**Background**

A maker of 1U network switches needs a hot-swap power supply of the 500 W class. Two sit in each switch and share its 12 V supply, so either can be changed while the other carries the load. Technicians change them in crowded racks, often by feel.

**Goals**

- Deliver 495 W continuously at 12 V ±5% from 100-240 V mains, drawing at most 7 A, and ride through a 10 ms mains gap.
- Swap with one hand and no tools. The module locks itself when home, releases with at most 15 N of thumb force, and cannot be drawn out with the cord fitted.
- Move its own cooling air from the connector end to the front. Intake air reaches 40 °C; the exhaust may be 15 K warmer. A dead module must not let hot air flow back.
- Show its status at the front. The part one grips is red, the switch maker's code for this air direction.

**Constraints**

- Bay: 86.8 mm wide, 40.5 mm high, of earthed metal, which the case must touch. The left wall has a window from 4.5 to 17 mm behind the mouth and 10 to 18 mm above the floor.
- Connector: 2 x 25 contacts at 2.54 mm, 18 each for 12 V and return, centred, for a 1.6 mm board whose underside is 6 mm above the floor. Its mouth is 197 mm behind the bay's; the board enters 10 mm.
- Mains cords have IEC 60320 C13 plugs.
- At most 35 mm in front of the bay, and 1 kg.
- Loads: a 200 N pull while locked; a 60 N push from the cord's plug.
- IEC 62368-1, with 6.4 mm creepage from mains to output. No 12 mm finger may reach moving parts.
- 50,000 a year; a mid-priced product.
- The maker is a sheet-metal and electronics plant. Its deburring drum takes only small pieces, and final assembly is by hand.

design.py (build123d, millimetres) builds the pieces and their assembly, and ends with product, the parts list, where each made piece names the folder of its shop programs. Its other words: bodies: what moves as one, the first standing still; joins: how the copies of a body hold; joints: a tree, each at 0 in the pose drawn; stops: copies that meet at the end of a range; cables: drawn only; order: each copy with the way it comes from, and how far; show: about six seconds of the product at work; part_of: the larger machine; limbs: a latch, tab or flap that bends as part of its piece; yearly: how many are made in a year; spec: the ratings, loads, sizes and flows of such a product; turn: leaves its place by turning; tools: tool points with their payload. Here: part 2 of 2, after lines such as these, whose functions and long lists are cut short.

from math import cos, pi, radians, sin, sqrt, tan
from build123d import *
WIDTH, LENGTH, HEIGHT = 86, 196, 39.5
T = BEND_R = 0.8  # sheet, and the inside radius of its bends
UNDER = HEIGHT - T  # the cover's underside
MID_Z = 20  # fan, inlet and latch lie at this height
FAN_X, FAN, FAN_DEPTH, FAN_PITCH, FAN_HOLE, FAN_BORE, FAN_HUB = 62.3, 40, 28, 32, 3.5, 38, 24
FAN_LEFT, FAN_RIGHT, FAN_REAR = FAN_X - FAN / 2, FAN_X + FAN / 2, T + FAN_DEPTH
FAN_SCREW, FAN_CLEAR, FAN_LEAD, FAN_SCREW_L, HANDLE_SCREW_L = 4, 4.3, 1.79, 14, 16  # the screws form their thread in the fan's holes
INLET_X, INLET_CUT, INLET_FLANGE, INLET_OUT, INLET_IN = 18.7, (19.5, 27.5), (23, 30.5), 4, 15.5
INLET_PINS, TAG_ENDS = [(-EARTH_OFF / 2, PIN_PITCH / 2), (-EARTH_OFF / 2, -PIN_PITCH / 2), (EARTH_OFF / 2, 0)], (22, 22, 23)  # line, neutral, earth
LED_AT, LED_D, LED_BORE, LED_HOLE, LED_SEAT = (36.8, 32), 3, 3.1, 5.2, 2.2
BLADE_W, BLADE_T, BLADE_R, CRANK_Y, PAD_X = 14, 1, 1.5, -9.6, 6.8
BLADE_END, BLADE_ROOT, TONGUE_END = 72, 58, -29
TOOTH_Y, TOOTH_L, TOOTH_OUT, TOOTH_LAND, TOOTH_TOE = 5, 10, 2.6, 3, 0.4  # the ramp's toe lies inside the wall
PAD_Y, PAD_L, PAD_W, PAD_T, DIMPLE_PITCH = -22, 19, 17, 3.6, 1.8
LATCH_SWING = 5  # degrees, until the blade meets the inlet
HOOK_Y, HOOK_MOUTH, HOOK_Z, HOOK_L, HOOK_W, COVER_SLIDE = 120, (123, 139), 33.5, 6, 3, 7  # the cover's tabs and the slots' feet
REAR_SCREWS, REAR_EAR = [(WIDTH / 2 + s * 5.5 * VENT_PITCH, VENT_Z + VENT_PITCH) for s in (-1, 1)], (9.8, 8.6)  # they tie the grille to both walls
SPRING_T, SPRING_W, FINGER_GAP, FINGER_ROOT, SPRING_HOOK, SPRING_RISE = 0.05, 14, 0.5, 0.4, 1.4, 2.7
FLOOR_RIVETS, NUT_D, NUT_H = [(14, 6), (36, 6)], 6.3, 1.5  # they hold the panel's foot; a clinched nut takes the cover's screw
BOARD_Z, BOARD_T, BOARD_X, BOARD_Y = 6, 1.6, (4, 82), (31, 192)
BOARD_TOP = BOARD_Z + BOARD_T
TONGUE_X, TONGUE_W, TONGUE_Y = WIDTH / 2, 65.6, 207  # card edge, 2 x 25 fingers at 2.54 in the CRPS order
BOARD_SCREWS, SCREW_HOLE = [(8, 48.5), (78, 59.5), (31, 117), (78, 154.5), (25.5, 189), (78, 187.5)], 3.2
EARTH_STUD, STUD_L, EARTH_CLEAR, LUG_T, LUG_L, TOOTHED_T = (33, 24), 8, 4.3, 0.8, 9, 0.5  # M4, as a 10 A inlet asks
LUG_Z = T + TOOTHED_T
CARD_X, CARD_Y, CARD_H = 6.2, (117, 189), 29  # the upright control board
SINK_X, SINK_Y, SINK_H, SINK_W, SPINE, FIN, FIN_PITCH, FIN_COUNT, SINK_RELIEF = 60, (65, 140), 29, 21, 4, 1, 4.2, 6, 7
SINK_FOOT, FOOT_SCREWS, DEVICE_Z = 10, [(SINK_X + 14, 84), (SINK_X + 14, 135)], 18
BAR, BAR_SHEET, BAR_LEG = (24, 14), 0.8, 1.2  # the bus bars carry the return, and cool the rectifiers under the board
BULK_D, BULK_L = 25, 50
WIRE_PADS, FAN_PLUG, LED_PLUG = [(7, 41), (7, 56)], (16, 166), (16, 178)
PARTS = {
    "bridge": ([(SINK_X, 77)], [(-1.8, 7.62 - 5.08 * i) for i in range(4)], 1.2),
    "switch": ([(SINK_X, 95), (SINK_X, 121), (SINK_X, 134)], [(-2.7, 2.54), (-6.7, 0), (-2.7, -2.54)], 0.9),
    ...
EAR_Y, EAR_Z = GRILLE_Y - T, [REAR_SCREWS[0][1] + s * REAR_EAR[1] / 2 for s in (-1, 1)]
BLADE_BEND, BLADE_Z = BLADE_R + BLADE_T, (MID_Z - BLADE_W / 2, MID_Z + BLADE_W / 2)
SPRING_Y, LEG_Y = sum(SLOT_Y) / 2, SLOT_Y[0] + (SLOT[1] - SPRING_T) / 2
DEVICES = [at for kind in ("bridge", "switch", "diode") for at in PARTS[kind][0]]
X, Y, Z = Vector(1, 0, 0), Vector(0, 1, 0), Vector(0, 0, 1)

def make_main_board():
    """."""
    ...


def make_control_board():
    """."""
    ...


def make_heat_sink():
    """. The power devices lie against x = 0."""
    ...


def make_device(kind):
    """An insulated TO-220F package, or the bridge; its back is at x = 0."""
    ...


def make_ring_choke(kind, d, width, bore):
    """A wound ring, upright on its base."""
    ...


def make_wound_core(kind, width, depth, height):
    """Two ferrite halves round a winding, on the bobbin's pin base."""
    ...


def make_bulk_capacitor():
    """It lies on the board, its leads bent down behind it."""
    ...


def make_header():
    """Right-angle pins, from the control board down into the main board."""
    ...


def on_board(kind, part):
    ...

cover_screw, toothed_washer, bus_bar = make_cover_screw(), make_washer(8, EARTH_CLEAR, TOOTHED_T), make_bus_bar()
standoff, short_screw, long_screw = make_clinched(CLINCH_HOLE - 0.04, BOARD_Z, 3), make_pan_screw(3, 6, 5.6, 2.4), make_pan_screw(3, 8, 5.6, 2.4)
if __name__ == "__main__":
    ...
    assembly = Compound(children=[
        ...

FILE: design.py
        Pos(0, 0, BOARD_Z) * make_main_board(),  # Main board-1
        *[Pos(*at, BOARD_TOP) * short_screw for at in BOARD_SCREWS],  # Board screw
        Plane((CARD_X, 0, BOARD_TOP), Y, X).location * make_control_board(),  # Control board-1
        *on_board("header", make_header()),  # Header
        Pos(SINK_X, 0, BOARD_TOP) * make_heat_sink(),  # Heat sink-1

        *[Plane((*at, BOARD_Z), z_dir=-Z).location * short_screw for at in FOOT_SCREWS],  # Sink screw
        *on_board("bridge", make_device("bridge")),  # Bridge rectifier
        *on_board("switch", make_device("switch")),  # Power MOSFET
        *on_board("diode", make_device("diode")),  # Boost diode
        *[Plane((x - (2.7 if i else 3.5), y, BOARD_TOP + DEVICE_Z), z_dir=-X).location * long_screw for i, (x, y) in enumerate(DEVICES)],  # Device screw
        *on_board("filter", make_ring_choke("filter", 22, 12, 8)),  # Filter choke
        *on_board("boost", make_ring_choke("boost", 28, 16, 9)),  # Boost choke
        *on_board("resonant", make_wound_core("resonant", 20, 16, 18)),  # Resonant choke
        *on_board("transformer", make_wound_core("transformer", 33, 32, 28)),  # Main transformer
        *on_board("standby", make_wound_core("standby", 18, 17, 15)),  # Standby transformer
        *on_board("bulk", make_bulk_capacitor()),  # Bulk capacitor
        *[Plane((x - BAR_SHEET / 2, y, BOARD_TOP), Y, X).location * bus_bar for x, y in PARTS["bar"][0]],  # Bus bar
    ])


def copies(name, count):
    return [f"{name}-{i + 1}" for i in range(count)]


def made(folder, material, finish, **more):
    return {"folder": folder, "material": material, "finish": finish, **more}


def bought(name, material, finish, grams, **more):
    return {"bought": name, "material": material, "finish": finish, "grams": grams, **more}


def thread(d, pitch, start, end, male=True):
    return [{"male": male, "d": d, "pitch": pitch, "from": [0, 0, start], "to": [0, 0, end]}]


def put(names, way, travel):
    return {"put": names, "from": list(way), "travel": travel}


def wire(d, colour, *points):
    return {"d": d, "finish": f"{colour} plastic", "through": [["case", list(at), list(way)] for at, way in points]}

def lead_to_plug(start, plug, pin, lane):
    """A thin lead of the sleeved harness, which is glued along the top of the bulk capacitor, far from the heat sink, and dips under the control board's converter."""
    x, z = PARTS["bulk"][0][0][0] + 1.1 * (lane - 2.5), BOARD_TOP + BULK_D + 0.7
    return wire(1, "black", (start, Y), ((x, 62, z), Y), ((x, 115, z), Y), *[((x, y, BOARD_TOP + 17.5), Y) for y in (140, 162)], ((plug[0], plug[1] + 2 * pin, BOARD_TOP + 6), -Z))


FAN_NAME, INLET_NAME = "fan 40 x 28 12 V 6 W 24.9 CFM 400 Pa, four wires", "IEC 60320 C14 snap-in inlet 250 V 10 A"
TAGS = [(INLET_X + x, y, MID_Z + z) for (x, z), y in zip(INLET_PINS, TAG_ENDS)]
CLINCHED, BUS_BARS = [*copies("Standoff", len(BOARD_SCREWS)), "Earth stud-1"], copies("Bus bar", 2)
ON_SINK = ["Bridge rectifier-1", *copies("Power MOSFET", 3), "Boost diode-1"]
WOUND = [*copies("Filter choke", 2), "Boost choke-1", "Resonant choke-1", "Main transformer-1", "Standby transformer-1", "Bulk capacitor-1"]

product = {
    "name": "Hot-swap 500 W switch power supply",
    "yearly": 50000,
    "part_of": "network switch",
    "pieces": {
        "Base": made("base", "galvanised steel DX51D", "zinc steel", threads=[
            {"male": False, "d": 3, "pitch": 0.5, "from": [x, EAR_Y, z], "to": [x, EAR_Y - T - 1, z]} for x, z in REAR_SCREWS]),
        "Front panel": made("front_panel", "galvanised steel DX51D", "zinc steel"),
        "Cover": made("cover", "galvanised steel DX51D", "zinc steel"),  # the dies coin the cut edges of base and cover smooth
        "Grounding spring": made("grounding_spring", "phosphor bronze", "phosphor bronze", flexible=True),
        "Latch blade": made("latch_blade", "stainless steel 420", "stainless steel"),  # formed soft, then hardened to spring temper
        "Latch pad": made("latch_pad", "PC-ABS V0", "black plastic"),
        "Handle": made("handle", "PA6-GF30 V0", "#c0281e plastic"),
        "LED holder": made("led_holder", "PA6 V0", "black plastic"),
        "Rating label": made("rating_label", "PET", "white plastic"),
        "Barcode label": made("barcode_label", "PET", "white plastic"),
        "Warning label": made("warning_label", "PET", "#f2c811 plastic"),
        "Status label": made("status_label", "PET", "#8c2a35 plastic"),
        "Hub label": made("hub_label", "PET", "#48484a plastic"),
        "Liner": made("liner", "PC V0", "black plastic"),
        "Roof liner": made("roof_liner", "PC V0", "black plastic"),
        "Main board": made("main_board", "FR4", "green plastic"),
        "Control board": made("control_board", "FR4", "green plastic"),
        "Heat sink": made("heat_sink", "aluminium 6063-T6", "aluminium"),
        "Bus bar": made("bus_bar", "copper", "tin"),
        "Fan frame": bought(FAN_NAME, "PBT-GF30 V0", "black plastic", 27),
        "Fan impeller": bought(FAN_NAME, "PBT-GF30 V0", "black plastic", 15),
        "Inlet": bought(INLET_NAME, "PA6 V0", "black plastic", 6),
        "Inlet pin": bought(INLET_NAME, "brass C260", "nickel", 1.4),
        "Inlet earth pin": bought(INLET_NAME, "brass C260", "nickel", 1.6),
        "Status LED": {"bought": "LED 3", "finish": "clear"},
        "Bridge rectifier": bought("bridge rectifier GBU 15 A 800 V, loss 9 W", "epoxy", "black plastic", 4),
        "Power MOSFET": bought("MOSFET 600 V 99 mOhm TO-220F, loss 4 W", "epoxy", "black plastic", 2),
        "Boost diode": bought("SiC diode 600 V 6 A TO-220F, loss 2 W", "epoxy", "black plastic", 2),
        "Filter choke": bought("common-mode choke 2 x 4 mH 7 A, ring 22 x 12", "ferrite", "copper", 18),
        "Boost choke": bought("boost choke 450 uH 7 A, powder ring 28 x 16", "ferrite", "copper", 50),
        "Resonant choke": bought("resonant choke 15 uH PQ20", "ferrite", "dark grey plastic", 18),
        "Main transformer": bought("transformer PQ32, 16 : 1 + 1 turns, gapped to 100 uH, foil secondary 42 A, reinforced insulation", "ferrite", "#d8b82a plastic", 85),
        "Standby transformer": bought("flyback transformer EE16, 12 V output, reinforced insulation", "ferrite", "#d8b82a plastic", 8),
        "Bulk capacitor": bought("electrolytic capacitor 470 uF 450 V, 1.9 A ripple at 105 C, 25 x 50", "aluminium", "#4a2a22 plastic", 45),
        "Header": bought("right-angle pin header 2 x 11, pitch 2", "brass C260", "black plastic", 1),
        "Earth lug": bought("crimp ring terminal M4, 1 mm2", "copper", "tin", 0.7),
        "Toothed washer": bought("toothed lock washer DIN 6797 M4", "spring steel", "zinc steel", 0.14),
        "Standoff": bought("flush-head self-clinching standoff for thin sheet M3 x 6", "steel", "zinc steel", 0.4, threads=thread(3, 0.5, BOARD_Z, 0, False)),
        "Earth stud": bought("flush-head self-clinching stud for thin sheet M4 x 8", "steel", "zinc steel", 0.8, threads=thread(4, 0.7, LUG_Z, STUD_L)),
        "Latch rivet": bought("small-head countersunk rivet 2.5 x 4, stainless", "stainless steel 304", "stainless steel", 0.2, set=True),
        "Panel rivet": bought("small-head countersunk rivet 2.5 x 4, steel", "steel", "zinc steel", 0.2, set=True),
        "Floor rivet": bought("small-head countersunk rivet 2.5 x 4, steel", "steel", "zinc steel", 0.2, set=True),
        "Clinch nut": bought("self-clinching nut for thin sheet M3", "steel", "zinc steel", 0.3, threads=thread(3, 0.5, 0, -T - NUT_H, False)),
        "Cover screw": bought("countersunk cross screw M3 x 4, 120 degree head for thin sheet, locking patch", "steel", "zinc steel", 0.3, threads=thread(3, 0.5, -0.7, -4)),
        "Handle screw": bought("thread-forming pan-head cross screw for plastics, 4 x 16, small head 6.1", "steel", "nickel", 1.5, threads=thread(FAN_SCREW, -FAN_LEAD, 0, -HANDLE_SCREW_L)),
        "Fan screw": bought("thread-forming pan-head cross screw for plastics, PT 40 x 14, head 7", "steel", "nickel", 1.5, threads=thread(FAN_SCREW, -FAN_LEAD, 0, -FAN_SCREW_L)),
        "Fan washer": bought("nylon washer M4, 8 x 1", "PA6", "black plastic", 0.05),
        # the M3 screws have a locking patch, and the power devices lie on thermal paste
        "Board screw": {"bought": "ISO7045 M3x6"},
        "Earth nut": {"bought": "ISO4032 M4"},
        "Sink screw": {"bought": "ISO7045 M3x6"},
        "Device screw": {"bought": "ISO7045 M3x8"}},
    "bodies": {"case": ["Base-1"], "impeller": ["Fan impeller-1"]},
    "joins": [
        ["Latch pad-1", "Latch blade-1", "overmould"], ["Inlet-1", "Front panel-1", "snap"], ["LED holder-1", "Front panel-1", "snap"], ["Status LED-1", "LED holder-1", "glue"],
        ["Grounding spring-1", "Cover-1", "snap"],
        *[[rivet, "Latch blade-1", "stake"] for rivet in copies("Latch rivet", 2)], *[[rivet, "Front panel-1", "stake"] for rivet in ("Panel rivet-1", *copies("Floor rivet", 2))],
        *[[post, "Base-1", "press"] for post in CLINCHED], ["Clinch nut-1", "Front panel-1", "press"],
        *[[f"{film}-1", "Cover-1", "glue"] for film in ("Rating label", "Barcode label", "Warning label", "Roof liner")],
        *[[f"{film}-1", "Front panel-1", "glue"] for film in ("Status label", "Hub label")], ["Liner-1", "Base-1", "glue"],
        *[[part, "Main board-1", "solder"] for part in ON_SINK + WOUND + BUS_BARS + copies("Header", 2)],
        *[[header, "Control board-1", "solder"] for header in copies("Header", 2)],
        *[[part, "Main board-1", "glue"] for part in WOUND]],
    "joints": [{"name": "fan", "type": "hinge", "on": "case", "moves": "impeller", "at": [FAN_X, T, MID_Z], "axis": [0, 1, 0]}],
    "limbs": [{"name": "latch", "of": "Latch blade-1", "box": [[-3, TONGUE_END - 1, BLADE_Z[0] - 1], [PAD_X + 1, BLADE_ROOT, BLADE_Z[1] + 1]],
               "at": [T + BLADE_T / 2, BLADE_ROOT, MID_Z], "axis": [0, 0, 1], "range": [0, LATCH_SWING], "with": ["Latch pad-1"]}],
    "stops": [{"joint": "latch", "at": LATCH_SWING, "between": ["latch", "Inlet-1"]}],
    "cables": [
        wire(2.2, "brown", (TAGS[0], Y), ((9, 35, 24), Y - Z), ((*WIRE_PADS[0], BOARD_TOP), -Z)),
        wire(2.2, "blue", (TAGS[1], Y), ((14, 33, 22), Y), ((9, 50, 19), Y), ((*WIRE_PADS[1], BOARD_TOP), -Z)),
        wire(2.2, "#7fb52a", (TAGS[2], Y), ((18, 27, 11), -Z), ((EARTH_STUD[0] - LUG_L, EARTH_STUD[1], LUG_Z + 1.7), X)),
        *[lead_to_plug((FAN_LEFT + 6.8 + 1.1 * i, FAN_REAR, 37), FAN_PLUG, i, 2 + i) for i in range(4)],
        *[lead_to_plug((LED_AT[0] + 2.54 * (i - 0.5), LED_SEAT + 5, LED_AT[1]), LED_PLUG, i, i) for i in range(2)]],
    "order": [
        {"put": ["Base-1"]},
        put(CLINCHED, -Z, 10),
        {"group": "panel", "steps": [{"put": ["Front panel-1"]}, put(["Clinch nut-1"], -Z, 10)]},
        put(["@panel"], -Y, 20), put(copies("Floor rivet", 2), -Z, 10), put(["Panel rivet-1"], X, 10),
        put(["Inlet-1", *copies("Inlet pin", 2), "Inlet earth pin-1"], -Y, 30),
        {"group": "latch", "steps": [{"put": ["Latch blade-1"]}, {"put": ["Latch pad-1"], "from": [0, -1, 0], "travel": 25}]},  # the pad is moulded in place
        {"put": ["@latch"], "path": [[TOOTH_OUT + T + 0.3, 0, 0], [0, -85, 0]]},
        put(copies("Latch rivet", 2), -X, 10),
        put(["Status label-1", "Hub label-1"], -Y, 5),
        put(["LED holder-1"], -Y, 10),
        put(["Status LED-1"], Y, 15),
        put(["Liner-1"], Z, 45),
        {"group": "sink", "steps": [{"put": ["Heat sink-1"]}, put(ON_SINK, -X, 15), put(copies("Device screw", 5), -X, 15)]},
        {"group": "card", "steps": [{"put": ["Control board-1"]}, put(copies("Header", 2), X, 10)]},
        {"group": "board", "steps": [{"put": ["Main board-1"]}, put(["@sink"], Z, 10), put(copies("Sink screw", 2), -Z, 10), put(WOUND + BUS_BARS, Z, 35), put(["@card"], Z, 35)]},
        put(["@board"], Z, 45),
        put(copies("Board screw", len(BOARD_SCREWS)), Z, 40),
        *[put([name], Z, 40) for name in ("Toothed washer-1", "Earth lug-1", "Toothed washer-2", "Earth nut-1")],
        put(["Fan frame-1", "Fan impeller-1"], Z, 45),
        put(copies("Fan washer", 2), -Y, 10), put(copies("Fan screw", 2), -Y, 20),
        put(["Handle-1"], -Y, 20), put(copies("Handle screw", 2), -Y, 50),
        {"group": "lid", "steps": [{"put": ["Cover-1"]},
                                   {"put": ["Grounding spring-1"], "turn": {"at": [0, 2 * SPRING_Y - LEG_Y, UNDER], "axis": [1, 0, 0], "angle": -20}, "path": [[0, SPRING_HOOK, 0], [0, 0, 10]]},
                                   put(["Roof liner-1"], -Z, 35)]},
        {"put": ["@lid"], "turn": {"at": [0, HOOK_Y, EAR_Z[0]], "axis": [1, 0, 0], "angle": -0.7}, "path": [[0, COVER_SLIDE, 0], [0, 0, 40]]},
        put(["Cover screw-1"], Z, 10), put(["Cover screw-2", "Cover screw-3"], Y, 10),
        put(["Rating label-1", "Barcode label-1", "Warning label-1"], Z, 5)],
    "show": [{"light": True, "seconds": 0.5}, {"move": {"fan": 2160}, "seconds": 3, "steady": True}, {"light": False, "seconds": 0.5},
             {"move": {"latch": LATCH_SWING}, "seconds": 1}, {"move": {"latch": 0}, "seconds": 1}],
    "spec": {
        "size": [WIDTH + TOOTH_OUT, TONGUE_Y - PAD_Y + PAD_L / 2, HEIGHT + 2], "volts": 230, "watts": 495,  # 100 to 240 V in, 495 W at 12 V out
        "mates": [["Inlet-1", "C14"], ["Fan frame-1", "fan 40"]],
        "swap": {"pull": [0, -1, 0], "grip": "Handle-1", "release": "latch", "tools": False},  # the cord is pulled first
        "air": {"in": [0, 1, 0], "watts": 48, "rise": 15},  # the loss at 100 V; 37 W at 230 V
        "loads": [{"on": "Handle-1", "newtons": 200, "way": [0, -1, 0]}, {"on": "Inlet-1", "newtons": 60, "way": [0, 1, 0]}, {"joint": "latch", "newtons": 50}]}}
